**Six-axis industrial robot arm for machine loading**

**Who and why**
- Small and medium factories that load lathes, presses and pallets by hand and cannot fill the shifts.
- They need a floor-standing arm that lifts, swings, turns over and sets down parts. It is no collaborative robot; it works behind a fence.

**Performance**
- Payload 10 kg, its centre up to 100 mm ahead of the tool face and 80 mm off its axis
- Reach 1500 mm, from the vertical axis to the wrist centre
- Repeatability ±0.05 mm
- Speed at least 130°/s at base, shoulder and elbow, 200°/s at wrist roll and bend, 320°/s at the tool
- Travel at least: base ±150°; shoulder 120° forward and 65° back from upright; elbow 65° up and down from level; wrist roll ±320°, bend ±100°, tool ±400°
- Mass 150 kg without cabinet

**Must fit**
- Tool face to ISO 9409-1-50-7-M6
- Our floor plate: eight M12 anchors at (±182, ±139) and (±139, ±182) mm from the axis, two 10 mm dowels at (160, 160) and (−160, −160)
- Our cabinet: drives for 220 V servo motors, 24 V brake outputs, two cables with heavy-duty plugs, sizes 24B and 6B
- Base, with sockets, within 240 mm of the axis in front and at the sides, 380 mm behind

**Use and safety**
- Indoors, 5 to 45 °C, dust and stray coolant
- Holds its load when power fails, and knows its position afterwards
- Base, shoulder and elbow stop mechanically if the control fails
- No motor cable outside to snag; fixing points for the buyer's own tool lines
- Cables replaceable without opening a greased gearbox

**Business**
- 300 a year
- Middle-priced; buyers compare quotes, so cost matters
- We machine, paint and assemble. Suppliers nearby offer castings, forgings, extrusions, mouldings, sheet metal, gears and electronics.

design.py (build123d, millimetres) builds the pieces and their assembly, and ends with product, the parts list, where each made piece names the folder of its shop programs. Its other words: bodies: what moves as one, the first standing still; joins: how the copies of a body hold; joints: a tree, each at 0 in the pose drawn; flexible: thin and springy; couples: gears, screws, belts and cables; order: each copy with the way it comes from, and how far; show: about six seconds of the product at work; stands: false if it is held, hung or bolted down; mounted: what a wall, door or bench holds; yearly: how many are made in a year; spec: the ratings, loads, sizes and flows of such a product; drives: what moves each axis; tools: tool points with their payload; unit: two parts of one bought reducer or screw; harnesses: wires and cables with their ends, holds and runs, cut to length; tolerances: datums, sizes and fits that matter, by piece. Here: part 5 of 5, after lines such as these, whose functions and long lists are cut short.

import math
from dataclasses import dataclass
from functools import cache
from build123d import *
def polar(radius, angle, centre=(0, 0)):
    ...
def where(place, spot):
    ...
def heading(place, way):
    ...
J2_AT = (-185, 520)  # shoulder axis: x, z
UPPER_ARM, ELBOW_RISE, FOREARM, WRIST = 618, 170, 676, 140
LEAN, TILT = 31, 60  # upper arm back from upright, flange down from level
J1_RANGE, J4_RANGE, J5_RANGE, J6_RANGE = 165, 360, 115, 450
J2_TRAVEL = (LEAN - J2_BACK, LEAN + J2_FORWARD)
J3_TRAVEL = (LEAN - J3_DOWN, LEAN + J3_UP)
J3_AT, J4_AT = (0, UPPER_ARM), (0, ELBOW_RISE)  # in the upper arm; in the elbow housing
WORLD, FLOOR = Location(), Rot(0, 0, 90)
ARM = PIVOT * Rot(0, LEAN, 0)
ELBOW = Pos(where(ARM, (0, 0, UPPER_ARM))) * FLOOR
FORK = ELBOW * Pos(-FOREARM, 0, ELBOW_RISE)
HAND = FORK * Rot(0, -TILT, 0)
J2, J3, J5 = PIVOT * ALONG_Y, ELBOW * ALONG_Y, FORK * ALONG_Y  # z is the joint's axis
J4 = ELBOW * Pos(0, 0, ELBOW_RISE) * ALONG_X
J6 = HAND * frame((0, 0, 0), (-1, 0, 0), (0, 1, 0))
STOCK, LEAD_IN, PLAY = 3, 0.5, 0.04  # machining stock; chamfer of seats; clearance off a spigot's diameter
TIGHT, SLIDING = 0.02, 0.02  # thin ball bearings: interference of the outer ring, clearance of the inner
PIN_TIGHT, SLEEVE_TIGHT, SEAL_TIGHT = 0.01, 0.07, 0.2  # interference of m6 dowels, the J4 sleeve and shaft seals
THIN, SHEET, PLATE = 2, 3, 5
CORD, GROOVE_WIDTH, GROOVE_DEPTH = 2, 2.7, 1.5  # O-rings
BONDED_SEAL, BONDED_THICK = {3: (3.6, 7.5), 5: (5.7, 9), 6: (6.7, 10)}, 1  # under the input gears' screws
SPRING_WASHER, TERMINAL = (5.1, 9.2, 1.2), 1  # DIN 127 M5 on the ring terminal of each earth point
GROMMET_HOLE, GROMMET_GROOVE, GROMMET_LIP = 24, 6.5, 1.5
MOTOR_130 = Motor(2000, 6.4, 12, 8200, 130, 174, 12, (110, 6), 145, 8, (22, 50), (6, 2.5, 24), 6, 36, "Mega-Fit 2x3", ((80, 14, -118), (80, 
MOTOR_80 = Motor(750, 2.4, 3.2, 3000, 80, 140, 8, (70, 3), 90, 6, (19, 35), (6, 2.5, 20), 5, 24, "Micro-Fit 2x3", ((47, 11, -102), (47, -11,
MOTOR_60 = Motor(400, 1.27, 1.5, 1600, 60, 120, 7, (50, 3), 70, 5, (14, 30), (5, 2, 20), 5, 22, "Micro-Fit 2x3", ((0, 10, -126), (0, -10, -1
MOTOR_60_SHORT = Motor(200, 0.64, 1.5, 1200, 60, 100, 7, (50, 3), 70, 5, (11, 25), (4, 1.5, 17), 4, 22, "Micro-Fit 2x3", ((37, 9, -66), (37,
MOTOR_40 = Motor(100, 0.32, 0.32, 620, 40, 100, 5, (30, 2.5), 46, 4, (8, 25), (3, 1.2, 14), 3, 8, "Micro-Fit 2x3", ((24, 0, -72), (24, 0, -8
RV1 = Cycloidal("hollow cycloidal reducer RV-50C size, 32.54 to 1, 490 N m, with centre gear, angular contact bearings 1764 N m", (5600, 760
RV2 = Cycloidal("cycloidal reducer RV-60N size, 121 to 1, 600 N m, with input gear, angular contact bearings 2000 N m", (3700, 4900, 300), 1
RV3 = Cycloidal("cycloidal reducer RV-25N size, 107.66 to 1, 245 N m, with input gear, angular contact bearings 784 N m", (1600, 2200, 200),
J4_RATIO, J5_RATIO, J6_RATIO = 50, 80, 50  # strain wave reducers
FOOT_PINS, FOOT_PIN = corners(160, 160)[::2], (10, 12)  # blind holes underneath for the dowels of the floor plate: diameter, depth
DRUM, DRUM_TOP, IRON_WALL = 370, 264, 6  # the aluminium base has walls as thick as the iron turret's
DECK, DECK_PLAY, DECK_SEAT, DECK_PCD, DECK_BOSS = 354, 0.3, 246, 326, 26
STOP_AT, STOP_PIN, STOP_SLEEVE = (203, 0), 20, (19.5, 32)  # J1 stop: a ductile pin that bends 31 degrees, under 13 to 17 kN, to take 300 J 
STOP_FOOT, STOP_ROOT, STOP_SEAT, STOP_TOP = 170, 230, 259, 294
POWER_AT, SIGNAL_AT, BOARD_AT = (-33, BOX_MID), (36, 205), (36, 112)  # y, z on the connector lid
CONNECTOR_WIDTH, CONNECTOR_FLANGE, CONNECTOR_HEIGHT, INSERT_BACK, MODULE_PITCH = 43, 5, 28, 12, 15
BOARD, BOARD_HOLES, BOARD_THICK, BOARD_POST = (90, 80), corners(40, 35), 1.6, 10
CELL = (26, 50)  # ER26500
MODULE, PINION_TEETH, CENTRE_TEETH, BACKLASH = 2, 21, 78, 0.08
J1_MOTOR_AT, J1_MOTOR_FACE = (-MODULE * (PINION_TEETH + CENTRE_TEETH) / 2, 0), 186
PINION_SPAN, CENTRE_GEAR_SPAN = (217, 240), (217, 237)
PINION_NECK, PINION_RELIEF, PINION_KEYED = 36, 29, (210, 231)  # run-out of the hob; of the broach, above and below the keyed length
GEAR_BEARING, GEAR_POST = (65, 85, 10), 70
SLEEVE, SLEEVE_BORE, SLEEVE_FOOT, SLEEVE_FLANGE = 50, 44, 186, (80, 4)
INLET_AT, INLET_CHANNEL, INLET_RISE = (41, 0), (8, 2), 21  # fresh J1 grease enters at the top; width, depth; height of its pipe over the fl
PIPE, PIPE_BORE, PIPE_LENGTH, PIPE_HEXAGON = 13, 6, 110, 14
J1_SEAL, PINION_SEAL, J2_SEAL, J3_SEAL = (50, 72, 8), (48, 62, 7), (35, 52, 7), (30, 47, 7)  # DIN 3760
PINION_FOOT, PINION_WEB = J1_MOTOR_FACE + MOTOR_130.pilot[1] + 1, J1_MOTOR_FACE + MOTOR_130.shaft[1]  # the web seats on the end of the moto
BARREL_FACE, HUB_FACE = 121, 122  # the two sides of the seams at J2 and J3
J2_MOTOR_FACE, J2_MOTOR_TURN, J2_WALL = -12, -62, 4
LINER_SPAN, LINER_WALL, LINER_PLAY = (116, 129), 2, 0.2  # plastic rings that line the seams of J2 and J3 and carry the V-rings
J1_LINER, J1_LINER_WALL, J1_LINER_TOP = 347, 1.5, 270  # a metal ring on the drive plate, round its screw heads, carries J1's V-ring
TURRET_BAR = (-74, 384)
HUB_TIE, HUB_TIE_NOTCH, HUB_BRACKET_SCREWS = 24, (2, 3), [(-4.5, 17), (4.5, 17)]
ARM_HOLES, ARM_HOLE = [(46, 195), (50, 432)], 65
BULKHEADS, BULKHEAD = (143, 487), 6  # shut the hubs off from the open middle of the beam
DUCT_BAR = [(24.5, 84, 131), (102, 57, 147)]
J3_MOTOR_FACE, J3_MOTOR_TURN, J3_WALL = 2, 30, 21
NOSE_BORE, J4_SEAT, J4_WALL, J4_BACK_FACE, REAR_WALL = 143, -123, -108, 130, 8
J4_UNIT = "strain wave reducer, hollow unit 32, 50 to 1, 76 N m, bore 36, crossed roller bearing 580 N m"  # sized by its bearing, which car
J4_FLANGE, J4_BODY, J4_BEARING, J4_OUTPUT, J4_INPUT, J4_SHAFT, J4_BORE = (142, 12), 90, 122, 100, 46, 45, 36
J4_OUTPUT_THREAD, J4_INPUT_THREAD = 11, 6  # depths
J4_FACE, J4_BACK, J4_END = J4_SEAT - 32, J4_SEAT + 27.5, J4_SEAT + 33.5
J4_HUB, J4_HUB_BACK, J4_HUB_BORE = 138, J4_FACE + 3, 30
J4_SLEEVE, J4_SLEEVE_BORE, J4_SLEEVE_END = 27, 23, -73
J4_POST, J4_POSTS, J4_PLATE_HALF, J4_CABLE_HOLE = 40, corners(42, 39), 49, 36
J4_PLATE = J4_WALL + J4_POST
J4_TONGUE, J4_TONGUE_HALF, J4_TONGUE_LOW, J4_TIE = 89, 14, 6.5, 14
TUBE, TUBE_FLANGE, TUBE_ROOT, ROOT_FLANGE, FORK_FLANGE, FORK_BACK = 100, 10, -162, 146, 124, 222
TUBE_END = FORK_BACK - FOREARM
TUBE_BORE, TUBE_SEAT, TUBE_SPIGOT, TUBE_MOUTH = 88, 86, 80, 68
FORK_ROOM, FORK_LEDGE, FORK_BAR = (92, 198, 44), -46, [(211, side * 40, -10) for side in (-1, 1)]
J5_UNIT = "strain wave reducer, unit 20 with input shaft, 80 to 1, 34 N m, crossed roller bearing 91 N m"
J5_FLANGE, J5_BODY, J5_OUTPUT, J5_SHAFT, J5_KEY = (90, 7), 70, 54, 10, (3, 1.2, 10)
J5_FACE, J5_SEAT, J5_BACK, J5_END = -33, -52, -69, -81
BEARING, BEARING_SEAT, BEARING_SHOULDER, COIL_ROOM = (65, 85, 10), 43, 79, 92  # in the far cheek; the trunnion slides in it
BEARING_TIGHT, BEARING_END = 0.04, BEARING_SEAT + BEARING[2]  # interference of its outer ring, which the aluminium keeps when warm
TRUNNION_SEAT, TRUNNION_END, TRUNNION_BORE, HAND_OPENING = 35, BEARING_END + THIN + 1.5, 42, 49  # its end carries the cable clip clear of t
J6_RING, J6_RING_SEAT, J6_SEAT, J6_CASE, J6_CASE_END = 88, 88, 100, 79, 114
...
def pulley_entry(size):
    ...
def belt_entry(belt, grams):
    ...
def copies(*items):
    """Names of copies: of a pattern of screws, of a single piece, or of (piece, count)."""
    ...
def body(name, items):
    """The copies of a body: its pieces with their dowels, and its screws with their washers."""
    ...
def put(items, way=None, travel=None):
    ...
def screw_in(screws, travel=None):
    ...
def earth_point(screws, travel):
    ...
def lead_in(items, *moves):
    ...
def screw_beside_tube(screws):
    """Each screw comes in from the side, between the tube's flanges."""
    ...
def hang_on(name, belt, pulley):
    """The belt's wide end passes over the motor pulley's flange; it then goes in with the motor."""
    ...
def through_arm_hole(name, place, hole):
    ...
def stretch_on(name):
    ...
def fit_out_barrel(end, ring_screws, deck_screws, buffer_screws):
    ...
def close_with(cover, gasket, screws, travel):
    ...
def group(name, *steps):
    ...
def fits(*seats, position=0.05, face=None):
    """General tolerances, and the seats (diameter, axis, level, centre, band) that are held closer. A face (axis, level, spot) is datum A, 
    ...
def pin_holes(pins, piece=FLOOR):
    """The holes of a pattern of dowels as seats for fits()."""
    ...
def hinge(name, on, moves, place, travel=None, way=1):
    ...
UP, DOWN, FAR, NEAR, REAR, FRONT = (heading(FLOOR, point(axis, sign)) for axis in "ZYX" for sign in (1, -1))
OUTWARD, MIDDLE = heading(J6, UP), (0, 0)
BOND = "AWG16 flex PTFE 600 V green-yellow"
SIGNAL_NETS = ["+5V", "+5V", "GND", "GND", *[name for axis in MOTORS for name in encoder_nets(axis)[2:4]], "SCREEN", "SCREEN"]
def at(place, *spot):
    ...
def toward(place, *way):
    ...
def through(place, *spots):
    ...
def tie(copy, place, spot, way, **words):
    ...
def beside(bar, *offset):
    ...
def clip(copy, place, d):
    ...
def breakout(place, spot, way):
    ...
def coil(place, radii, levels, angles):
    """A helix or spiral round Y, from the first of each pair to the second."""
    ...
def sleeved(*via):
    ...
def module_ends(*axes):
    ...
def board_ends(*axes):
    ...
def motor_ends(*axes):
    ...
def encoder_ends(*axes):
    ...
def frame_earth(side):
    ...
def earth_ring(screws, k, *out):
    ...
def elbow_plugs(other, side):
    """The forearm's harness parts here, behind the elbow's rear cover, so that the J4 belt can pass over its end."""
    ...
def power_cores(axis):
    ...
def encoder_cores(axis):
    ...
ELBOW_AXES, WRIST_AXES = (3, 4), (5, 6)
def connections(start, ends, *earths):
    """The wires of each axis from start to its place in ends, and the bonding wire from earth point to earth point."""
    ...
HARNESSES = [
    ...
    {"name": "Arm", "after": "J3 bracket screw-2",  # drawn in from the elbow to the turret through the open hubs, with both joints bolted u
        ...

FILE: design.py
     "holds": {
         "turret": tie("Turret", FLOOR, (TURRET_BAR[0] - 4, 50, TURRET_BAR[1] + 11), (-0.8, 0.5, -0.35)),
         "shoulder post": tie("Hub cable bracket-1", HUB_BRACKETS[J2_END], (0, 0, HUB_TIE), (0, 0, 1)),
         "shoulder": {**clip("Arm cable clip-3", HUB_CLIPS[J2_END], ARM_BUNDLE), "after": "J2 clip screw-1"},
         "lower grommet": {"by": "Grommet-3", **breakout(ARM_GROMMETS[0], (0, 0, 0), (0, 0, 1))},
         "lower": {**clip("Arm cable clip-1", ARM_CLIPS[0], ARM_BUNDLE), "after": "Arm clip screw-1"},
         "upper": {**clip("Arm cable clip-2", ARM_CLIPS[1], ARM_BUNDLE), "after": "Arm clip screw-2"},
         "upper grommet": {"by": "Grommet-4", **breakout(ARM_GROMMETS[1], (0, 0, 0), (0, 0, 1))},
         "elbow": {**clip("Arm cable clip-4", HUB_CLIPS[J3_END], ARM_BUNDLE), "after": "J3 clip screw-1"},
         "elbow post": tie("Hub cable bracket-2", HUB_BRACKETS[J3_END], (0, 0, HUB_TIE), (0, 0, 1)),
         "duct": tie("Elbow housing", ELBOW, beside(DUCT_BAR, 0, 5.5, 9.5), (0, -0.85, 0.5)),
         "box": breakout(ELBOW, (92, 12, 138), (0.1, -0.6, -0.8)),
         "barrel": breakout(ELBOW, (63, -68, 37), (0, -1, 0)),
     },
     "runs": [
         ["turret power", 145, *through(FLOOR, (-20, 58, 456), (-36, 48, 422)), "turret"], ["turret signal", 122, *through(FLOOR, (-22, 44, 440), (-40, 38, 414)), "turret"],
         ["turret earth", 148, *through(FLOOR, (0, 86, 335), (-16, 64, 380), (-48, 40, 402)), "turret"],
         sleeved("turret", 160, *through(FLOOR, (-108, 70, 388), (-134, 92, 402)), *through(HUB_BRACKETS[J2_END], (20, 0, -11)), "shoulder post", 61, "shoulder"),
         ["shoulder", 193, *through(ARM, (-8, 180, 16), (-12, 181, 62), (6, 183, 112)), "lower grommet"], sleeved("lower grommet", 53, "lower"),
         ["lower", 70, *through(ARM, (28, 186, 216)), "arm earth"],
         sleeved("lower", 239, "upper", 56, "upper grommet"),
         ["upper grommet", 164, *through(ARM, (17, 181, 545), (6, 180, 600)), "elbow"],
         sleeved("elbow", 61, "elbow post", 135, *through(HUB_BRACKETS[J3_END], (20, -3, -12)), *through(ELBOW, (54, 95, 112)), "duct"),
         sleeved("duct", 85, *through(ELBOW, (74, 36, 158)), "box"),
         ["box", 45, "motor4"], ["box", 38, "encoder4"],
         sleeved("box", 150, *through(ELBOW, (86, -8, 95), (70, -20, 52)), "barrel"),
         ["barrel", 45, "motor3"], ["barrel", 47, "encoder3"],
         sleeved("duct", 92, "elbow power"), sleeved("duct", 90, "elbow signal"), ["duct", 80, "elbow earth"],
     ],
     **connections("turret", {"motor": ELBOW_AXES, "elbow": WRIST_AXES}, "turret earth", "arm earth", "elbow earth")},
    {"name": "Forearm", "after": "Fork screw-10",  # laid and tied in the wrist on the bench, and drawn through the tube as the wrist goes on
     "ends": {**elbow_plugs("Arm", -1), **motor_ends(*WRIST_AXES), **encoder_ends(*WRIST_AXES),
              "elbow earth": earth_ring(ELBOW_EARTH_SCREWS, 1, 0, 1, 0), "fork earth": earth_ring(WRIST_EARTH_SCREW, 0, 1, 0, -0.6)},
     "holds": {
         "plugs": breakout(ELBOW, (52, -30, 186), (0.4, -0.85, 0.35)),
         "bracket": tie("J4 cable bracket", J4, (0, 0, J4_PLATE + PLATE + J4_TONGUE - J4_TIE), (0, 0, -1)),
         "mouth": tie("Wrist fork", FORK, beside(FORK_BAR, 0, 8, 8.5), (-1, 0.2, 0)),
         "fork": breakout(FORK, (165, 54, -8), (-1, 0.5, -0.15)),
         "cheek": clip("Wrist cable clip-1", WRIST_CLIP, WRIST_BUNDLE),
         "hand": clip("Wrist cable clip-2", HAND_CLIP, WRIST_BUNDLE),
     },
     "runs": [
         ["elbow power", 76, *through(ELBOW, (72, -44, 203)), "plugs"], ["elbow signal", 72, *through(ELBOW, (72, -44, 190)), "plugs"], ["elbow earth", 90, *through(ELBOW, (92, -24, 172), (72, -46, 180)), "plugs"], sleeved("plugs", 58, "bracket"),
         ["bracket", 484, *through(J4, (0, 0, J4_SLEEVE_END), (0, 0, TUBE_ROOT), (0, 0, -220), (-16, 0, -370)), "mouth"],
         ["mouth", 45, "motor5"], ["mouth", 45, "encoder5"],
         ["mouth", 70, *through(FORK, (188, 32, -3)), "fork", 56, "cheek"], ["fork", 55, "fork earth"],
         ["cheek", 412, *through(FORK, (70, 66, -20), (32, 71, -24)), *coil(FORK, (33, 32), (75, 63), (-90, -540)), "hand"],
         ["hand", 82, *through(HAND, (28, 62, 8), (10, 60, -4)), "motor6"], ["hand", 92, *through(HAND, (30, 62, 8), (20, 62, -8), (6, 50, -5)), "encoder6"],
     ],
     **connections("elbow", {"motor": WRIST_AXES}, "elbow earth", "fork earth")},
    {"name": "J1 power", "after": "Earth screw-1", "ends": module_ends(1) | motor_ends(1),
     "runs": [["module1", 450, *through(FLOOR, (200, -52, 88), (160, -62, 80), (100, -95, 55), (0, -138, 55), (-58, -137, 64)), "motor1"]],
     "cables": [{"kind": "6x1.5 servo cable 600 V", "d": 9.5, "from": "module1", "to": "motor1", "cores": power_cores(1)}]},
    {"name": "J1 encoder", "after": "Earth screw-1", "ends": board_ends(1) | encoder_ends(1),
     "runs": [["board1", 485, *through(FLOOR, (215, -12, 72), (140, -45, 72), (60, -85, 88), (-45, -135, 92), (-98, -122, 76)), "encoder1"]],
     "cables": [{"kind": "6x0.14 screened cable", "d": 5, "from": "board1", "to": "encoder1", "cores": encoder_cores(1)}]},
    {"name": "Earth", "after": "Earth screw-1",
     "ends": {"frame": frame_earth(-1),
              "stud": earth_ring(EARTH_SCREW, 0, 0, 0, 1)},
     "runs": [["frame", 90, *through(FLOOR, (252, -32, 84), (260, -16, 92)), "stud"]],
     "wires": [["PE", "frame.1", "stud.1", "2.5 mm2 green-yellow"]]},
    {"name": "Screen earth", "after": "Earth screw-2",
     "ends": {"board": {"board": "Encoder board-1", "ref": "J10"}, "stud": earth_ring(EARTH_SCREW, 1, 0, 1, 0.4)},
     "runs": [["board", 120, *through(FLOOR, (246, 30, 84), (246, 66, 80)), "stud"]],
     "wires": [["SCREEN>PE", "board.1", "stud.1", BOND]]},
    {"name": "Signal socket", "after": "Board screw-4",
     "ends": {"board": {"board": "Encoder board-1", "ref": "J7"},
              "insert": {"on": "Signal socket-1", "by": "spring", "at": at(SIGNAL_PLACE, 0, 0, -INSERT_BACK), "out": list(FRONT), "row": list(FAR), "pitch": 2.8}},
     "runs": [{"via": ["board", 110, *through(FLOOR, (250, SIGNAL_AT[0], 172)), "insert"], "cover": "twisted"}],
     "wires": [[name, f"board.{pin}", f"insert.{pin}", "AWG24 " + {"+5V": "red", "GND": "black"}.get(name, "blue" if pin % 2 else "violet"), 0.3 if pin < 5 else 0.03] for pin, name in enumerate(SIGNAL_NETS, 1)]},

    *[{"name": f"Cell {cell}", "after": "@battery panel",
       "ends": {"cell": {"on": f"Encoder backup cell-{cell}", "by": "lead", "at": at(place, side * 7, CELL[1] / 2, 5), "out": toward(place, 0, 1, 0), "row": toward(place, 0, 0, 1), "pitch": 2},
                "board": {"board": "Encoder board-1", "ref": f"J{7 + cell}", "keyed": "either cell fits either socket"}},
       "runs": [{"via": ["cell", 150, "board"], "cover": "twisted"}],
       "wires": [[f"CELL{cell}", "cell.1", "board.1", "AWG24 red", 0.01], ["GND", "cell.2", "board.2", "AWG24 black", 0.01]]} for cell, side, place in zip((1, 2), (-1, 1), CELL_PLACES)],
]

product = {
    "name": "Six-axis industrial robot arm",
    "yearly": 300,
    "pieces": {
        **made("Base", CAST_ALUMINIUM, ORANGE),
        **made("Drive plate", CAST_ALUMINIUM, "aluminium"),
        **made("Bottom plate", "aluminium 5052-H32", "aluminium"),
        **made("J1 liner", ALUMINIUM, "aluminium"),
        **made("J1 stop pin", "structural steel S355", "blackened steel"),
        **made("Connector lid", "aluminium 5052-H32", ORANGE),
        **made("Connector lid gasket", "foam", "black rubber"),
        **made("Encoder board", "FR4", "green plastic"),
        **made("Battery panel", "aluminium 5052-H32", ORANGE),
        **made("Battery panel gasket", "foam", "black rubber"),
        **made("Battery clamp", STEEL, "zinc steel"),
        **made("Battery pad", "foam", "black rubber"),
        **made("J1 cable bracket", STEEL, "zinc steel"),
        **made("J1 pinion", "case-hardening steel 16MnCr5", "bright steel"),
        **made("Turret", DUCTILE, ORANGE),
        **made("J1 cable sleeve", "steel C45", "blackened steel"),
        **made("Turret lid", CAST_ALUMINIUM, ORANGE),
        **made("Shoulder cover", CAST_ALUMINIUM, ORANGE),
        **made("Upper arm", CAST_ALUMINIUM, ORANGE),
        **made("Shoulder cap", "aluminium 5052-H32", ORANGE),
        **made("Elbow cap", "aluminium 5052-H32", ORANGE),
        **made("Elbow housing", CAST_ALUMINIUM, ORANGE),
        **made("Elbow cover", CAST_ALUMINIUM, ORANGE),
        **made("Elbow rear cover", CAST_ALUMINIUM, ORANGE),
        **made("J4 reducer pulley", "aluminium 7075-T6", "aluminium"),
        **made("J4 motor plate", STEEL, "zinc steel"),
        **made("J4 cable bracket", STEEL, "zinc steel"),
        **made("J4 hub", "aluminium 7075-T6", "aluminium"),
        **made("J4 cable sleeve", ALUMINIUM, "aluminium"),
        **made("Forearm tube", CAST_ALUMINIUM, ORANGE),
        **made("Wrist fork", CAST_ALUMINIUM, ORANGE),
        **made("Wrist cover", CAST_ALUMINIUM, ORANGE),
        **made("J5 motor plate", STEEL, "zinc steel"),
        **made("Wrist trunnion", "steel C45", "blackened steel"),
        **made("Tilting body", CAST_ALUMINIUM, ORANGE),
        **made("Wrist cap", STEEL, ORANGE),
        **made("J6 motor ring", ALUMINIUM, ORANGE),
        **made("Tool flange", "alloy steel 42CrMo4", "blackened steel"),
        **made("Belt hatch", "aluminium 5052-H32", ORANGE),
        **made("Hub cable bracket", STEEL, "zinc steel"),
        **made("Wrist bearing retainer", STEEL, "zinc steel"),
        **{name: entry for end in ARM_ENDS for name, entry in arm_end_entries(end).items()},
        **{name: entry for cover in ("Turret lid", "Shoulder cover", "Shoulder cap", "Elbow cap", "Elbow cover", "Elbow rear", "Belt hatch", "Wrist cover", "Wrist cap") for name, entry in made(f"{cover} gasket", "rubber NBR", "black rubber").items()},
        **motor_entries("J1", MOTOR_130), **motor_entries("J2", MOTOR_130), **motor_entries("J3", MOTOR_80),
        **motor_entries("J4", MOTOR_60), **motor_entries("J5", MOTOR_60_SHORT), **motor_entries("J6", MOTOR_40),
        **cycloidal_entries("J1", RV1, "centre gear", TURRET_SCREWS, FLOOR),
        **cycloidal_entries("J2", RV2, "input gear", J2_ARM_SCREWS, J2),
        **cycloidal_entries("J3", RV3, "input gear", J3_ARM_SCREWS, J3),
        "J4 reducer case": bought(J4_UNIT, "alloy steel", "grey steel", 2600),
        "J4 reducer output": bought(J4_UNIT, "bearing steel", "bright steel", 1150, threads_for(J4_HUB_SCREWS, J4, J4_OUTPUT_THREAD)),
        "J4 wave generator": bought(J4_UNIT, "alloy steel", "bright steel", 390, threads_for(J4_PULLEY_SCREWS, J4, J4_INPUT_THREAD)),
        "J5 reducer case": bought(J5_UNIT, "alloy steel", "grey steel", 560),
        "J5 reducer output": bought(J5_UNIT, "bearing steel", "bright steel", 280, threads_for(J5_OUTPUT_SCREWS, J5)),
        "J5 wave generator": bought(J5_UNIT, "alloy steel", "bright steel", 140),
        "J6 reducer case": bought(J6_UNIT, "alloy steel", ORANGE, 490),
        "J6 reducer output": bought(J6_UNIT, "bearing steel", "bright steel", 130, threads_for(FLANGE_SCREWS, J6)),
        "J6 wave generator": bought(J6_UNIT, "alloy steel", "bright steel", 60),
        **{name: pulley_entry(size) for name, (size, _) in PULLEYS.items()},
        "Pulley set screw with thread lock": {"bought": "ISO4026 M{}x{}".format(*SET_SCREW)},
        "J4 belt": belt_entry(J4_BELT, 9),
        "J5 belt": belt_entry(J5_BELT, 8),
        "Wrist bearing inner ring": bought("thin section ball bearing 6813-2RS C3, 65 x 85 x 10, radial, 11.9 kN", "bearing steel", "ground steel", 60),
        "Wrist bearing outer ring": bought("thin section ball bearing 6813-2RS C3, 65 x 85 x 10, radial, 11.9 kN", "bearing steel", "ground steel", 68),
        "Centre gear bearing inner ring": bought("thin section ball bearing 6813, 65 x 85 x 10, radial, 11.9 kN", "bearing steel", "ground steel", 60),
        "Centre gear bearing outer ring": bought("thin section ball bearing 6813, 65 x 85 x 10, radial, 11.9 kN", "bearing steel", "ground steel", 68),
        "J1 sleeve seal": seal_entry(J1_SEAL, 35),
        "J2 input seal": seal_entry(J2_SEAL, 18),
        "J3 input seal": seal_entry(J3_SEAL, 15),
        "J6 input seal": seal_entry(J6_SEAL, 10),
        "J6 pilot O-ring": {"bought": f"ORING {J6_PILOT}x{CORD}"},
        "Motor O-ring": {"bought": f"ORING {MOTOR_130.pilot[0]}x{CORD}"},
        "J1 input seal": seal_entry(PINION_SEAL, 18),
        "J1 sleeve O-ring": {"bought": f"ORING {SLEEVE}x{CORD}"},
        "J1 V-ring": v_ring_entry(J1_LINER),
        **{f"{joint} gear sealing washer": bought("bonded seal M{}, {} x {} x {}, nitrile".format(screw.d, *BONDED_SEAL[screw.d], BONDED_THICK), "zinc steel", "zinc steel", 0.3)
           for joint, screw in (("J1", PINION_SCREW), ("J2", J2_GEAR_SCREW), ("J3", J3_GEAR_SCREW), ("J6", J6_WAVE_SCREW))},
        "J1 clip nut": {"bought": "ISO7040 M5"},
        **{pins.name: bought(f"hardened dowel pin ISO8734 A, {pins.d} m6 x {pins.length}, 60 HRC", "bearing steel 100Cr6", "ground steel", round(0.006 * pins.d**2 * pins.length, 1)) for pins in DOWELS_IN.values()},
        "J1 stop sleeve": bought(f"rubber tube {STOP_SLEEVE[0]} x {STOP_SLEEVE[1]}, {STOP_TOP - STOP_SEAT} long, nbr, 80 Shore A", "rubber NBR", "black rubber", 15),
        "Grommet": {**bought(f"split rubber grommet for a {GROMMET_HOLE} mm hole, {GROMMET_HOLE} x {ARM_BUNDLE}, {BULKHEAD} mm wall", "rubber NBR", "black rubber", 3), "flexible": True},
        "Earth washer": bought("spring lock washer M5, DIN 127 B, {} x {} x {}".format(*SPRING_WASHER), "zinc steel", "zinc steel", 0.4),
        "J4 plate washer": {"bought": f"ISO7089 M{J4_PLATE_SCREWS.d}"},
        "J5 plate washer": {"bought": f"ISO7089 M{J5_PLATE_BOLTS.d}"},
        "Grease pipe": bought(f"lubrication extension pipe M10x1 male to female, {PIPE_LENGTH} long, steel", "zinc steel", "zinc steel", 90,
                              [pipe_thread((0, 0, 0), (0, 0, -DRAIN_PIPE.length), True), pipe_thread((0, 0, PIPE_LENGTH), (0, 0, PIPE_LENGTH - J1_PLUG.thread))]),
        "Grease elbow": bought("lubrication elbow M10x1 male to female, brass", "brass", "brass", 35,
                               [pipe_thread((0, 0, 0), (0, 0, -INLET_ELBOW.length), True), pipe_thread((0, INLET_PIPE.level, INLET_RISE), (0, INLET_PIPE.level - INLET_PIPE.length - 1, INLET_RISE))]),
        "Grease nipple": bought("cone-head lubricating nipple to DIN 71412 form A, thread M10x1, hexagon 11", "zinc steel", "zinc steel", 7, [pipe_thread((0, 0, 0), (0, 0, -J1_NIPPLE.length), True)]),
        "Lifting eye": bought("eye bolt DIN580 M10, 230 kg, steel C15E, zinc-plated", "forged steel C15E", "zinc steel", 93, [thread(10, (0, 0, 0), (0, 0, -EYE_THREAD.length), True)]),
        "Board standoff": standoff_entry(BOARD_STUDS, BOARD_POST, "brass", 2),
        "J4 standoff": standoff_entry(J4_POST_STUDS, J4_POST, "zinc steel", 27),
        "J1 cable clip": clip_entry(J1_BUNDLE, 10),
        "Arm cable clip": clip_entry(ARM_BUNDLE, 9),
        "Wrist cable clip": clip_entry(WRIST_BUNDLE, 6),
        "Power socket": bought("heavy-duty connector, bulkhead housing 24B with six 6-pole modules, 500 V 16 A", "die-cast aluminium", "grey paint", 330),
        "Signal socket": bought("heavy-duty connector, bulkhead housing 6B with 24-pole insert, 250 V 10 A", "die-cast aluminium", "grey paint", 170),
        "Encoder backup cell": bought("lithium thionyl chloride primary cell ER26500, 3.6 V, with leads and plug", "steel", "blue plastic", 55),
        **{screws.name: screw_entry(screws) for sets in SCREWS_ON.values() for screws in sets},
    },
    "bodies": {name: body(name, items) for name, items in {
        "base": ["Base"],
        "J1 rotor": ["J1 motor rotor", "J1 pinion", "J1 gear sealing washer"],
        "J1 input": ["J1 centre gear", "Centre gear bearing outer ring"],
        "turret": ["Turret", "J1 reducer output", "J1 face O-ring", "J1 cable sleeve", "J1 sleeve O-ring", "Turret lid", "Shoulder cover", ("Lifting eye", 3), "J2 motor", "Motor O-ring-2", "J2 reducer case", "J2 input seal", "J2 pilot O-ring",
                   "Turret lid gasket", "Shoulder cover gasket", "Grease elbow", "Grease pipe-2", "Grease nipple", "Grommet-2", "J2 stop block", ("J2 buffer", 2), "J2 liner", "J2 V-ring", "Hub cable bracket-1", "Arm cable clip-3"],
        "J2 rotor": ["J2 motor rotor", "J2 input gear", "J2 gear sealing washer"],
        "upper arm": ["Upper arm", "J2 reducer output", "J2 face O-ring", "J3 reducer output", "J3 face O-ring", "Shoulder cap", "Shoulder cap gasket", "Elbow cap", "Elbow cap gasket",
                      "J2 pressure ring", "J3 pressure ring", "Grommet-3", "Grommet-4", ("Arm cable clip", 2)],
        "elbow": ["Elbow housing", "Elbow cover", "Elbow rear cover", "J3 motor", "J3 reducer case", "J3 input seal", "J3 pilot O-ring", "J4 reducer case", "J4 motor", "J4 motor plate", J4_WASHERS, J4_POST_STUDS, "J4 cable bracket", "J4 belt",
                  "Elbow cover gasket", "Elbow rear gasket", "Belt hatch", "Belt hatch gasket", "J3 stop block", ("J3 buffer", 2), "J3 liner", "J3 V-ring", "Hub cable bracket-2", "Arm cable clip-4"],
        "J3 rotor": ["J3 motor rotor", "J3 input gear", "J3 gear sealing washer"],
        "J4 rotor": ["J4 motor rotor", "J4 motor pulley", "Pulley set screw with thread lock-1"],
        "J4 input": ["J4 wave generator", "J4 reducer pulley"],
        "forearm": ["Forearm tube", "J4 reducer output", "J4 hub", "J4 cable sleeve", "Wrist fork", ("Wrist cover", 2), "J5 motor", "J5 motor plate", J5_WASHERS, "J5 reducer case", ("Wrist cover gasket", 2), "Wrist bearing outer ring",
                    "Wrist bearing retainer", "Wrist cable clip", "J5 belt"],
        "J5 rotor": ["J5 motor rotor", "J5 motor pulley", "Pulley set screw with thread lock-2"],
        "J5 input": ["J5 wave generator", "J5 reducer pulley", "Pulley set screw with thread lock-3"],
        "wrist": ["Tilting body", "J5 reducer output", "Wrist trunnion", "Wrist bearing inner ring", "Wrist cable clip-2", "Wrist cap", "Wrist cap gasket", "J6 motor ring", "J6 motor", "J6 reducer case", "J6 input seal", "J6 pilot O-ring"],
        "J6 rotor": ["J6 motor rotor", "J6 wave generator", "J6 gear sealing washer"],
        "flange": ["Tool flange", "J6 reducer output"],
    }.items()},
    "joins": [
        ["J1 sleeve seal-1", "Drive plate-1", "press"], ["J2 input seal-1", "Turret-1", "press"], ["J3 input seal-1", "Elbow housing-1", "press"],
        ["J1 input seal-1", "Drive plate-1", "press"], ["J6 input seal-1", "J6 motor ring-1", "press"], ["J1 stop pin-1", "Base-1", "press"], ["J1 stop sleeve-1", "J1 stop pin-1", "press"],
        *[[name, f"{piece}-1", "press"] for piece, pins in DOWELS_IN.items() for name in pins.names],
        ["J1 liner-1", "Drive plate-1", "glue"], ["J1 V-ring-1", "J1 liner-1", "press"],  # bedded in sealant, which also closes the gap round the drive plate
        ["J2 liner-1", "Turret-1", "glue"], ["J3 liner-1", "Elbow housing-1", "glue"], *[[f"{end.name} V-ring-1", f"{end.name} liner-1", "press"] for end in ARM_ENDS],
        *[[name, f"{piece}-1", "snap"] for name, piece in zip(copies(("Grommet", 4)), ("Base", "Turret", "Upper arm", "Upper arm"))],
        ["Centre gear bearing outer ring-1", "J1 centre gear-1", "press"], ["Wrist bearing outer ring-1", "Wrist fork-1", "press"], ["J4 cable sleeve-1", "J4 hub-1", "press"],
        ["Battery pad-1", "Battery panel-1", "glue"], ["Battery panel gasket-1", "Battery panel-1", "glue"], ["Connector lid gasket-1", "Connector lid-1", "glue"],  # self-adhesive foam
    ],
    "joints": [  # J1 to J3 have hard stops; the controller limits J4 to J6, and keeps the wrist off the base
        hinge("J1", "base", "turret", FLOOR * Pos(0, 0, RV1.flange), (-J1_RANGE, J1_RANGE)),
        hinge("J2", "turret", "upper arm", J2 * Pos(0, 0, RV2.flange), J2_TRAVEL, -1),
        hinge("J3", "upper arm", "elbow", J3 * Pos(0, 0, RV3.flange), J3_TRAVEL),
        hinge("J4", "elbow", "forearm", J4 * Pos(0, 0, J4_SEAT - J4_FLANGE[1]), (-J4_RANGE, J4_RANGE), -1),
        hinge("J5", "forearm", "wrist", J5, (TILT - J5_RANGE, TILT + J5_RANGE)),
        hinge("J6", "wrist", "flange", J6 * Pos(0, 0, J6_CASE_END), (-J6_RANGE, J6_RANGE)),
        hinge("J1 input", "base", "J1 input", FLOOR * Pos(0, 0, CENTRE_GEAR_SPAN[0] + GEAR_BEARING[2] / 2)),
        hinge("J1 rotor", "base", "J1 rotor", J1_MOTOR),
        hinge("J2 rotor", "turret", "J2 rotor", J2_MOTOR, way=-1),
        hinge("J3 rotor", "elbow", "J3 rotor", J3_MOTOR, way=-1),
        hinge("J4 input", "elbow", "J4 input", J4_DRIVE),
        hinge("J4 rotor", "elbow", "J4 rotor", J4_MOTOR),
        hinge("J5 input", "forearm", "J5 input", J5_DRIVE),
        hinge("J5 rotor", "forearm", "J5 rotor", J5_MOTOR),
        hinge("J6 rotor", "wrist", "J6 rotor", J6_MOTOR),
    ],
    "couples": [
        {"follows": "J1 input", "drive": "J1", "ratio": -RV1.ratio, "between": ["J1 centre gear-1", "J1 reducer output-1"], "unit": True},
        {"follows": "J1 rotor", "drive": "J1 input", "ratio": -CENTRE_TEETH / PINION_TEETH, "between": ["J1 pinion-1", "J1 centre gear-1"]},
        {"follows": "J2 rotor", "drive": "J2", "ratio": RV2.ratio, "between": ["J2 input gear-1", "J2 reducer output-1"], "unit": True},
        {"follows": "J3 rotor", "drive": "J3", "ratio": RV3.ratio, "between": ["J3 input gear-1", "J3 reducer output-1"], "unit": True},
        {"follows": "J4 input", "drive": "J4", "ratio": -J4_RATIO, "between": ["J4 wave generator-1", "J4 reducer output-1"], "unit": True},
        {"follows": "J4 rotor", "drive": "J4 input", "between": ["J4 motor pulley-1", "J4 reducer pulley-1"], "belt": "J4 belt-1"},
        {"follows": "J5 input", "drive": "J5", "ratio": J5_RATIO, "between": ["J5 wave generator-1", "J5 reducer output-1"], "unit": True},
        {"follows": "J5 rotor", "drive": "J5 input", "between": ["J5 motor pulley-1", "J5 reducer pulley-1"], "belt": "J5 belt-1"},
        {"follows": "J6 rotor", "drive": "J6", "ratio": -J6_RATIO, "between": ["J6 wave generator-1", "J6 reducer output-1"], "unit": True},
    ],
    "drives": [{"joint": joint, "by": copies(f"{joint} motor", f"{joint} motor rotor"), "rated": rated, "peak": peak, "speed": speed, "brake": True}
               for joint, rated, peak, speed in (("J1", 490, 1225, 148), ("J2", 600, 1500, 148), ("J3", 205, 600, 150), ("J4", 39, 98, 222), ("J5", 34, 74, 222), ("J6", 11, 33, 360))],
    "tools": [{"on": "Tool flange-1", "at": list(where(J6, (0, 0, WRIST))), "payload_kg": 10}],
    "order": [  # before the covers close, grease is pumped through J1 to J3 with their plugs out
        put("Base"),  # on an open stand, which leaves its underside free
        put("J1 stop pin", UP, 105), put("J1 stop sleeve", UP, 50), screw_in(DECK_DOWELS), put("Grommet-1", FAR, 30),
        group("J1 reducer", put(["J1 reducer case", "J1 reducer output", "J1 centre gear"]), put(["Centre gear bearing outer ring", "Centre gear bearing inner ring"], DOWN, 30),
              stretch_on("J1 pilot O-ring"), put("J1 face O-ring", UP, 20), screw_in(J1_DOWEL)),
        group("J1 motor", put(["J1 motor", "J1 motor rotor"]), put("Motor O-ring-1", UP, 60), put("J1 pinion", UP, 50), put("J1 gear sealing washer", UP, 20), screw_in(PINION_SCREW)),
        group("J1 bracket", put("J1 cable bracket"), put("J1 cable clip", FRONT, 30), screw_in(J1_CLIP_SCREW), put("J1 clip nut", REAR, 20)),
        group("J1 drive", put("Drive plate"), put("J1 sleeve seal", DOWN, 30), put("J1 input seal", DOWN, 30), put("@J1 reducer", UP, 80), screw_in(J1_CASE_SCREWS, 80), put("@J1 motor", DOWN, 90), screw_in(J1_MOTOR_SCREWS, 200),
              put("@J1 bracket", DOWN, 200), screw_in(J1_BRACKET_SCREWS, 100)),
        put("@J1 drive", UP, 320), screw_in(DECK_SCREWS, 90), put("Grease pipe-1", FAR, 130), screw_in(J1_PLUG),
        put("J1 liner", UP, 40), put("J1 V-ring", UP, 40),
        put("Turret", UP, 100), screw_in(TURRET_SCREWS, 350), put("J1 sleeve O-ring", UP, 320), put("J1 cable sleeve", UP, 450), screw_in(SLEEVE_SCREWS, 320),
        put("Grease elbow", UP, 320), put("Grommet-2", FAR, 30), put("Grease pipe-2", FAR, 190), screw_in(J1_NIPPLE, 80), *earth_point(TURRET_EARTH_SCREWS, 320), put(("Lifting eye", 3), UP, 260),
        put("J2 input seal", FAR, 200),
        group("J2 reducer", put(["J2 reducer case", "J2 reducer output"]), stretch_on("J2 pilot O-ring"), put("J2 face O-ring", FAR, 20), screw_in(J2_DOWEL)),
        put("@J2 reducer", FAR, 200), *fit_out_barrel(J2_END, J2_CASE_SCREWS, J2_STOP_SCREWS, J2_BUFFER_SCREWS),
        group("J2 motor", put(["J2 motor", "J2 motor rotor"]), put("Motor O-ring-2", FAR, 60), put("J2 input gear", FAR, 70), put("J2 gear sealing washer", FAR, 20), screw_in(J2_GEAR_SCREW)),
        put("@J2 motor", NEAR, 300), screw_in(J2_MOTOR_SCREWS, 220), screw_in(J2_PLUG, 60),
        group("upper arm", put("Upper arm"), *[through_arm_hole(f"Grommet-{k + 3}", place, hole) for k, (place, hole) in enumerate(zip(ARM_GROMMETS, ARM_HOLES))],
              *earth_point(ARM_EARTH_SCREW, 130)),
        put("@upper arm", FAR, 160), put("J2 pressure ring", FAR, 140), screw_in(J2_ARM_SCREWS, 180), screw_in(J2_VENT, 160),
        group("J3 reducer", put(["J3 reducer case", "J3 reducer output"]), stretch_on("J3 pilot O-ring"), put("J3 face O-ring", FAR, 20), screw_in(J3_DOWEL)),
        group("J3 motor", put(["J3 motor", "J3 motor rotor"]), put("J3 input gear", FAR, 60), put("J3 gear sealing washer", FAR, 20), screw_in(J3_GEAR_SCREW)),
        group("J4 reducer", put(["J4 reducer case", "J4 reducer output", "J4 wave generator"]), put("J4 reducer pulley", REAR, 20), screw_in(J4_PULLEY_SCREWS), screw_in(J4_DOWEL)),
        group("J4 motor", put("J4 motor plate"), put(["J4 motor", "J4 motor rotor"], REAR, 50), screw_in(J4_MOTOR_SCREWS, 140), put("J4 motor pulley", FRONT, 40), put("Pulley set screw with thread lock-1", heading(J4_DRIVER, (0, 1, 0)), 60),
              hang_on("J4 belt", J4_BELT, J4_DRIVER)),
        group("J4 hub", put("J4 hub"), put("J4 cable sleeve", FRONT, 100), screw_in(TUBE_DOWEL)),
        group("elbow", put("Elbow housing"), put("J3 input seal", FAR, 130), put("@J3 reducer", FAR, 120), screw_in(J3_PLUG, 130),
              *fit_out_barrel(J3_END, J3_CASE_SCREWS, J3_STOP_SCREWS, J3_BUFFER_SCREWS),
              put("@J3 motor", NEAR, 200), screw_in(J3_MOTOR_SCREWS, 170), screw_in(J4_POST_STUDS, 260), put("@J4 reducer", FRONT, 100), screw_in(J4_CASE_SCREWS, 60),
              put("@J4 motor", REAR, 240), put(J4_WASHERS, REAR, 220), screw_in(J4_PLATE_SCREWS, 220), put("J4 cable bracket", REAR, 220), screw_in(J4_BRACKET_SCREWS, 220),  # the belt is led on and tensioned through the hatch
              *earth_point(ELBOW_EARTH_SCREWS, 80)),
        put("@elbow", NEAR, 120), put("J3 pressure ring", FAR, 140), screw_in(J3_ARM_SCREWS, 170), screw_in(J3_VENT, 150),
        put("Hub cable bracket-1", FAR, 130), screw_in(J2_BRACKET_SCREWS, 130), lead_in("Hub cable bracket-2", FAR * 60, heading(HUB_BRACKETS[J3_END], (-10, 0, 0)), FAR * 70), screw_in(J3_BRACKET_SCREWS, 130),
        put("Arm cable clip-3", FAR, 70), screw_in(J2_CLIP_SCREW, 70), put("Arm cable clip-4", FAR, 70), screw_in(J3_CLIP_SCREW, 70),  # the clips close round the harness once it is laid
        lead_in(("Arm cable clip", 2), NEAR * 3, heading(ARM, (30, 0, 0)), NEAR * 130), screw_in(ARM_CLIP_BOLTS, 130),
        put("@J4 hub", FRONT, 110), screw_in(J4_HUB_SCREWS), put("Forearm tube", FRONT, 40), *screw_beside_tube(TUBE_SCREWS),
        group("tilting body", put("Tilting body"), screw_in(RING_DOWEL)),
        group("J5 reducer", put(["J5 reducer case", "J5 reducer output", "J5 wave generator"]), put("J5 reducer pulley", NEAR, 30), put("Pulley set screw with thread lock-3", heading(J5_DRIVE, (0, 1, 0)), 50), screw_in(J5_DOWEL)),
        group("J5 pulley", put("J5 motor pulley"), put("J5 belt", FAR, 30)),
        group("J5 motor", put("J5 motor plate"), put(["J5 motor", "J5 motor rotor"], FAR, 40), screw_in(J5_MOTOR_SCREWS, 120), put("@J5 pulley", NEAR, 30), put("Pulley set screw with thread lock-2", heading(J5_DRIVER, (0, 1, 0)), 50)),
        group("J6 motor", put("J6 motor ring"), put("J6 input seal", OUTWARD, 50), put(["J6 motor", "J6 motor rotor"], -OUTWARD, 40), screw_in(J6_MOTOR_SCREWS, 120),
              put("J6 wave generator", OUTWARD, 50), put("J6 gear sealing washer", OUTWARD, 30), screw_in(J6_WAVE_SCREW, 40), put("J6 pilot O-ring", OUTWARD, 30)),
        group("wrist", put("Wrist fork"), screw_in(FORK_DOWEL), put(["Wrist bearing outer ring", "Wrist bearing inner ring"], FAR, 40), put("Wrist bearing retainer", FAR, 30), screw_in(RETAINER_SCREWS, 30), put("@tilting body", FRONT, 160),
              put("@J5 reducer", NEAR, 60), screw_in(J5_CASE_SCREWS, 50), screw_in(J5_OUTPUT_SCREWS, 130), put("Wrist trunnion", FAR, 60), screw_in(TRUNNION_SCREWS, 50),
              put("@J6 motor", OUTWARD, 140), screw_in(J6_RING_SCREWS, 60), put(["J6 reducer case", "J6 reducer output"], OUTWARD, 40), screw_in(J6_CASE_SCREWS, 40), screw_in(J6_DOWEL), put("Tool flange", OUTWARD, 30), screw_in(FLANGE_SCREWS, 40),
              put("@J5 motor", NEAR, 140), put(J5_WASHERS, NEAR, 50), screw_in(J5_PLATE_BOLTS, 50), put(("Wrist cable clip", 2), FAR, 30), screw_in(WRIST_CLIP_BOLT), screw_in(HAND_CLIP_BOLT), *earth_point(WRIST_EARTH_SCREW, 30)),
        put("@wrist", FRONT, 40), *screw_beside_tube(FORK_SCREWS), *earth_point(EARTH_SCREW, 50),
        group("connector lid", put("Connector lid"), put("Power socket", REAR, 30), screw_in(POWER_SCREWS, 50), put("Signal socket", REAR, 30), screw_in(SIGNAL_SCREWS, 50),
              screw_in(BOARD_STUDS), put("Encoder board", FRONT, 20), screw_in(BOARD_SCREWS), put("Connector lid gasket", FRONT, 40)),

        put("@connector lid", REAR, 60), screw_in(LID_SCREWS, 60),
        group("battery panel", put("Battery panel"), put("Battery pad", NEAR, 20), put("Encoder backup cell-1", NEAR, 40), put("Encoder backup cell-2", NEAR, 40), put("Battery clamp", NEAR, 40), screw_in(CELL_SCREWS, 40), put("Battery panel gasket", NEAR, 40)),
        put("@battery panel", FAR, 130), screw_in(PANEL_SCREWS, 110),
        put("Bottom plate", DOWN, 30), screw_in(BOTTOM_SCREWS),
        *close_with("Turret lid", "Turret lid gasket", ROOF_SCREWS, 120), *close_with("Shoulder cover", "Shoulder cover gasket", SHOULDER_COVER_SCREWS, 130),
        *close_with("Shoulder cap", "Shoulder cap gasket", SHOULDER_CAP_SCREWS, 30), *close_with("Elbow cap", "Elbow cap gasket", ELBOW_CAP_SCREWS, 50),
        *close_with("Elbow cover", "Elbow cover gasket", ELBOW_COVER_SCREWS, 90), *close_with("Elbow rear cover", "Elbow rear gasket", REAR_COVER_SCREWS, 50), *close_with("Belt hatch", "Belt hatch gasket", HATCH_SCREWS, 50),
        *close_with("Wrist cover-1", "Wrist cover gasket-1", NEAR_COVER_SCREWS, 40), *close_with("Wrist cover-2", "Wrist cover gasket-2", FAR_COVER_SCREWS, 40),
        lead_in("Wrist cap gasket", OUTWARD * -5, UP * 70), lead_in("Wrist cap", OUTWARD * -5, UP * 70), lead_in(HAND_CAP_SCREWS, OUTWARD * -12, UP * 70),
    ],
    "show": [
        {"move": {"J1": 60, "J2": 75, "J3": 30, "J5": 11}, "seconds": 1.4},
        {"move": {"J6": 180}, "seconds": 0.6},
        {"move": {"J1": -110, "J2": 25, "J3": 35, "J4": 90, "J5": 100}, "seconds": 1.6},
        {"move": {"J2": 65, "J3": 65, "J4": 180, "J5": 56, "J6": -90}, "seconds": 1.1},
        {"move": {"J1": 0, "J2": 0, "J3": 0, "J4": 0, "J5": 0, "J6": 0}, "seconds": 1.4},
    ],
    "harnesses": HARNESSES,
    "tolerances": {
        "Base": fits(*[(FOOT_PIN[0], "Z", 5, spot, "H7") for spot in FOOT_PINS], (DECK, "Z", DRUM_TOP - 5, MIDDLE, "H9"), (STOP_PIN, "Z", STOP_ROOT - 10, STOP_AT, "H7"), *pin_holes(DECK_DOWELS),
                     position=0.1, face=("Z", 0, polar(FOOT_PIN[0], 45, FOOT_PINS[0]))),
        "J1 stop pin": fits((STOP_PIN + TIGHT, "Z", STOP_ROOT - 10, MIDDLE, "js6")),
        "Drive plate": fits((DECK - DECK_PLAY, "Z", RV1.seat - 5, MIDDLE, "h9"), (RV1.pilot, "Z", RV1.seat - 5, MIDDLE, "H7"), (MOTOR_130.pilot[0], "Z", J1_MOTOR_FACE + 4, J1_MOTOR_AT, "H8"),
                            (GEAR_BEARING[0] - SLIDING, "Z", CENTRE_GEAR_SPAN[0] + 5, MIDDLE, "js7"), (J1_SEAL[1], "Z", J1_MOTOR_FACE + 4, MIDDLE, "H8"), (PINION_SEAL[1], "Z", PINION_FOOT + 4, J1_MOTOR_AT, "H8"), (DECK_DOWELS.d, "Z", DECK_SEAT + 2, DECK_DOWELS.spots[0], "H7")),
        "J1 pinion": fits((MOTOR_130.shaft[0], "Z", PINION_KEYED[0] + 10, MIDDLE, "H7"), (PINION_SEAL[0], "Z", PINION_FOOT + 3, MIDDLE, "h8"), position=0.02),
        "J1 cable sleeve": fits((SLEEVE - PLAY, "Z", SLEEVE_FOOT + 10, MIDDLE, "h7")),
        "J1 liner": fits((DECK - LINER_PLAY, "Z", RV1.seat + 2, MIDDLE, "h11"), position=0.2),
        "Turret": fits((RV1.output, "Z", RV1.face - 2, MIDDLE, "H8"), (RV2.pilot, "Y", RV2.seat - 5, J2_AT, "H8"), (MOTOR_130.pilot[0], "Y", J2_MOTOR_FACE + 4, J2_AT, "H8"),
                       (SLEEVE, "Z", RV1.face + 7, MIDDLE, "H8"), (J2_SEAL[1], "Y", J2_WALL - 4, J2_AT, "H8"), (J2_END.liner_seat, "Y", BARREL_FACE - 3, J2_AT, "H10"), position=0.06, face=("Z", RV1.face, (0, RV1.output / 2 - 5))),
        "Upper arm": fits((RV2.recess - PLAY, "Y", RV2.face - 2, MIDDLE, "h8"), (RV3.recess - PLAY, "Y", RV3.face - 2, J3_AT, "h8"), position=0.1, face=("Y", RV2.face, polar(RV2.recess / 2 + 3, 45))),
        **{f"{end.name} stop block": fits((end.unit.pilot, "Z", end.unit.flange + STOP_RING / 2, MIDDLE, "H8"), position=0.1) for end in ARM_ENDS},
        **{f"{end.name} liner": fits((end.liner_seat - LINER_PLAY, "Z", BARREL_FACE - 2, MIDDLE, "h11"), position=0.2) for end in ARM_ENDS},
        "Elbow housing": fits((RV3.pilot, "Y", RV3.seat - 5, MIDDLE, "H8"), (MOTOR_80.pilot[0], "Y", J3_MOTOR_FACE + 2, MIDDLE, "H7"), (J4_BODY, "X", J4_SEAT + 5, J4_AT, "H7"),
                              (J3_SEAL[1], "Y", J3_WALL - 4, MIDDLE, "H8"), (J3_END.liner_seat, "Y", BARREL_FACE - 3, MIDDLE, "H10")),
        "J4 reducer pulley": fits((J4_INPUT, "Z", J4_END - 1, MIDDLE, "H7")),
        "J4 hub": fits((J4_HUB_BORE, "Z", TUBE_ROOT, MIDDLE, "H7"), (J4_OUTPUT, "Z", J4_FACE + 1, MIDDLE, "H7"), (TUBE_SEAT - PLAY, "Z", TUBE_ROOT - 2, MIDDLE, "js7"), *pin_holes(TUBE_DOWEL, J4)),
        "J4 cable sleeve": fits((J4_HUB_BORE + SLEEVE_TIGHT, "Z", TUBE_ROOT, MIDDLE, "js7")),
        "Forearm tube": fits((TUBE_SEAT, "Z", TUBE_ROOT - 2, MIDDLE, "H7"), (TUBE_SPIGOT - PLAY, "Z", TUBE_END - 2, MIDDLE, "js7"), position=0.06),
        "Wrist trunnion": fits((BEARING[0] - SLIDING, "Z", BEARING_SEAT, MIDDLE, "js6")),
        "Wrist fork": fits((J5_BODY, "Y", J5_SEAT + 5, MIDDLE, "H7"), (BEARING[1] - BEARING_TIGHT, "Y", BEARING_SEAT + 5, MIDDLE, "JS6"), (TUBE_SPIGOT, "X", FORK_BACK - 2, MIDDLE, "H7"), *pin_holes(FORK_DOWEL, FORK)),
        "Tilting body": fits((J5_OUTPUT, "Y", J5_FACE - 2, MIDDLE, "H7"), (J6_SPIGOT, "X", 3 - J6_RING_SEAT, MIDDLE, "H7"), (BEARING[0], "Y", TRUNNION_SEAT + 1, MIDDLE, "H7"), *pin_holes(RING_DOWEL, HAND)),
        "J6 motor ring": fits((J6_SPIGOT - PLAY, "Z", J6_RING_SEAT - 4, MIDDLE, "js7"), (MOTOR_40.pilot[0], "Z", J6_MOTOR_FACE + 2, MIDDLE, "H7"), (J6_PILOT, "Z", J6_SEAT - 3, MIDDLE, "H7")),
        "Tool flange": fits((TOOL_RECESS[0], "Z", WRIST - 3, MIDDLE, "H7"), (TOOL_RIM[0], "Z", WRIST - 3, MIDDLE, "h8"), (J6_OUTPUT, "Z", J6_FACE - 1, MIDDLE, "H7"), (TOOL_PIN[0], "Z", WRIST - 3, TOOL_PIN_AT, "H7")),
    },
    "stands": False,
    "mounted": ["Base-1"],
    "spec": {"grams": 150000, "volts": 220, "celsius": [5, 45], "mates": [["Tool flange-1", "PCD 50"]]},
}
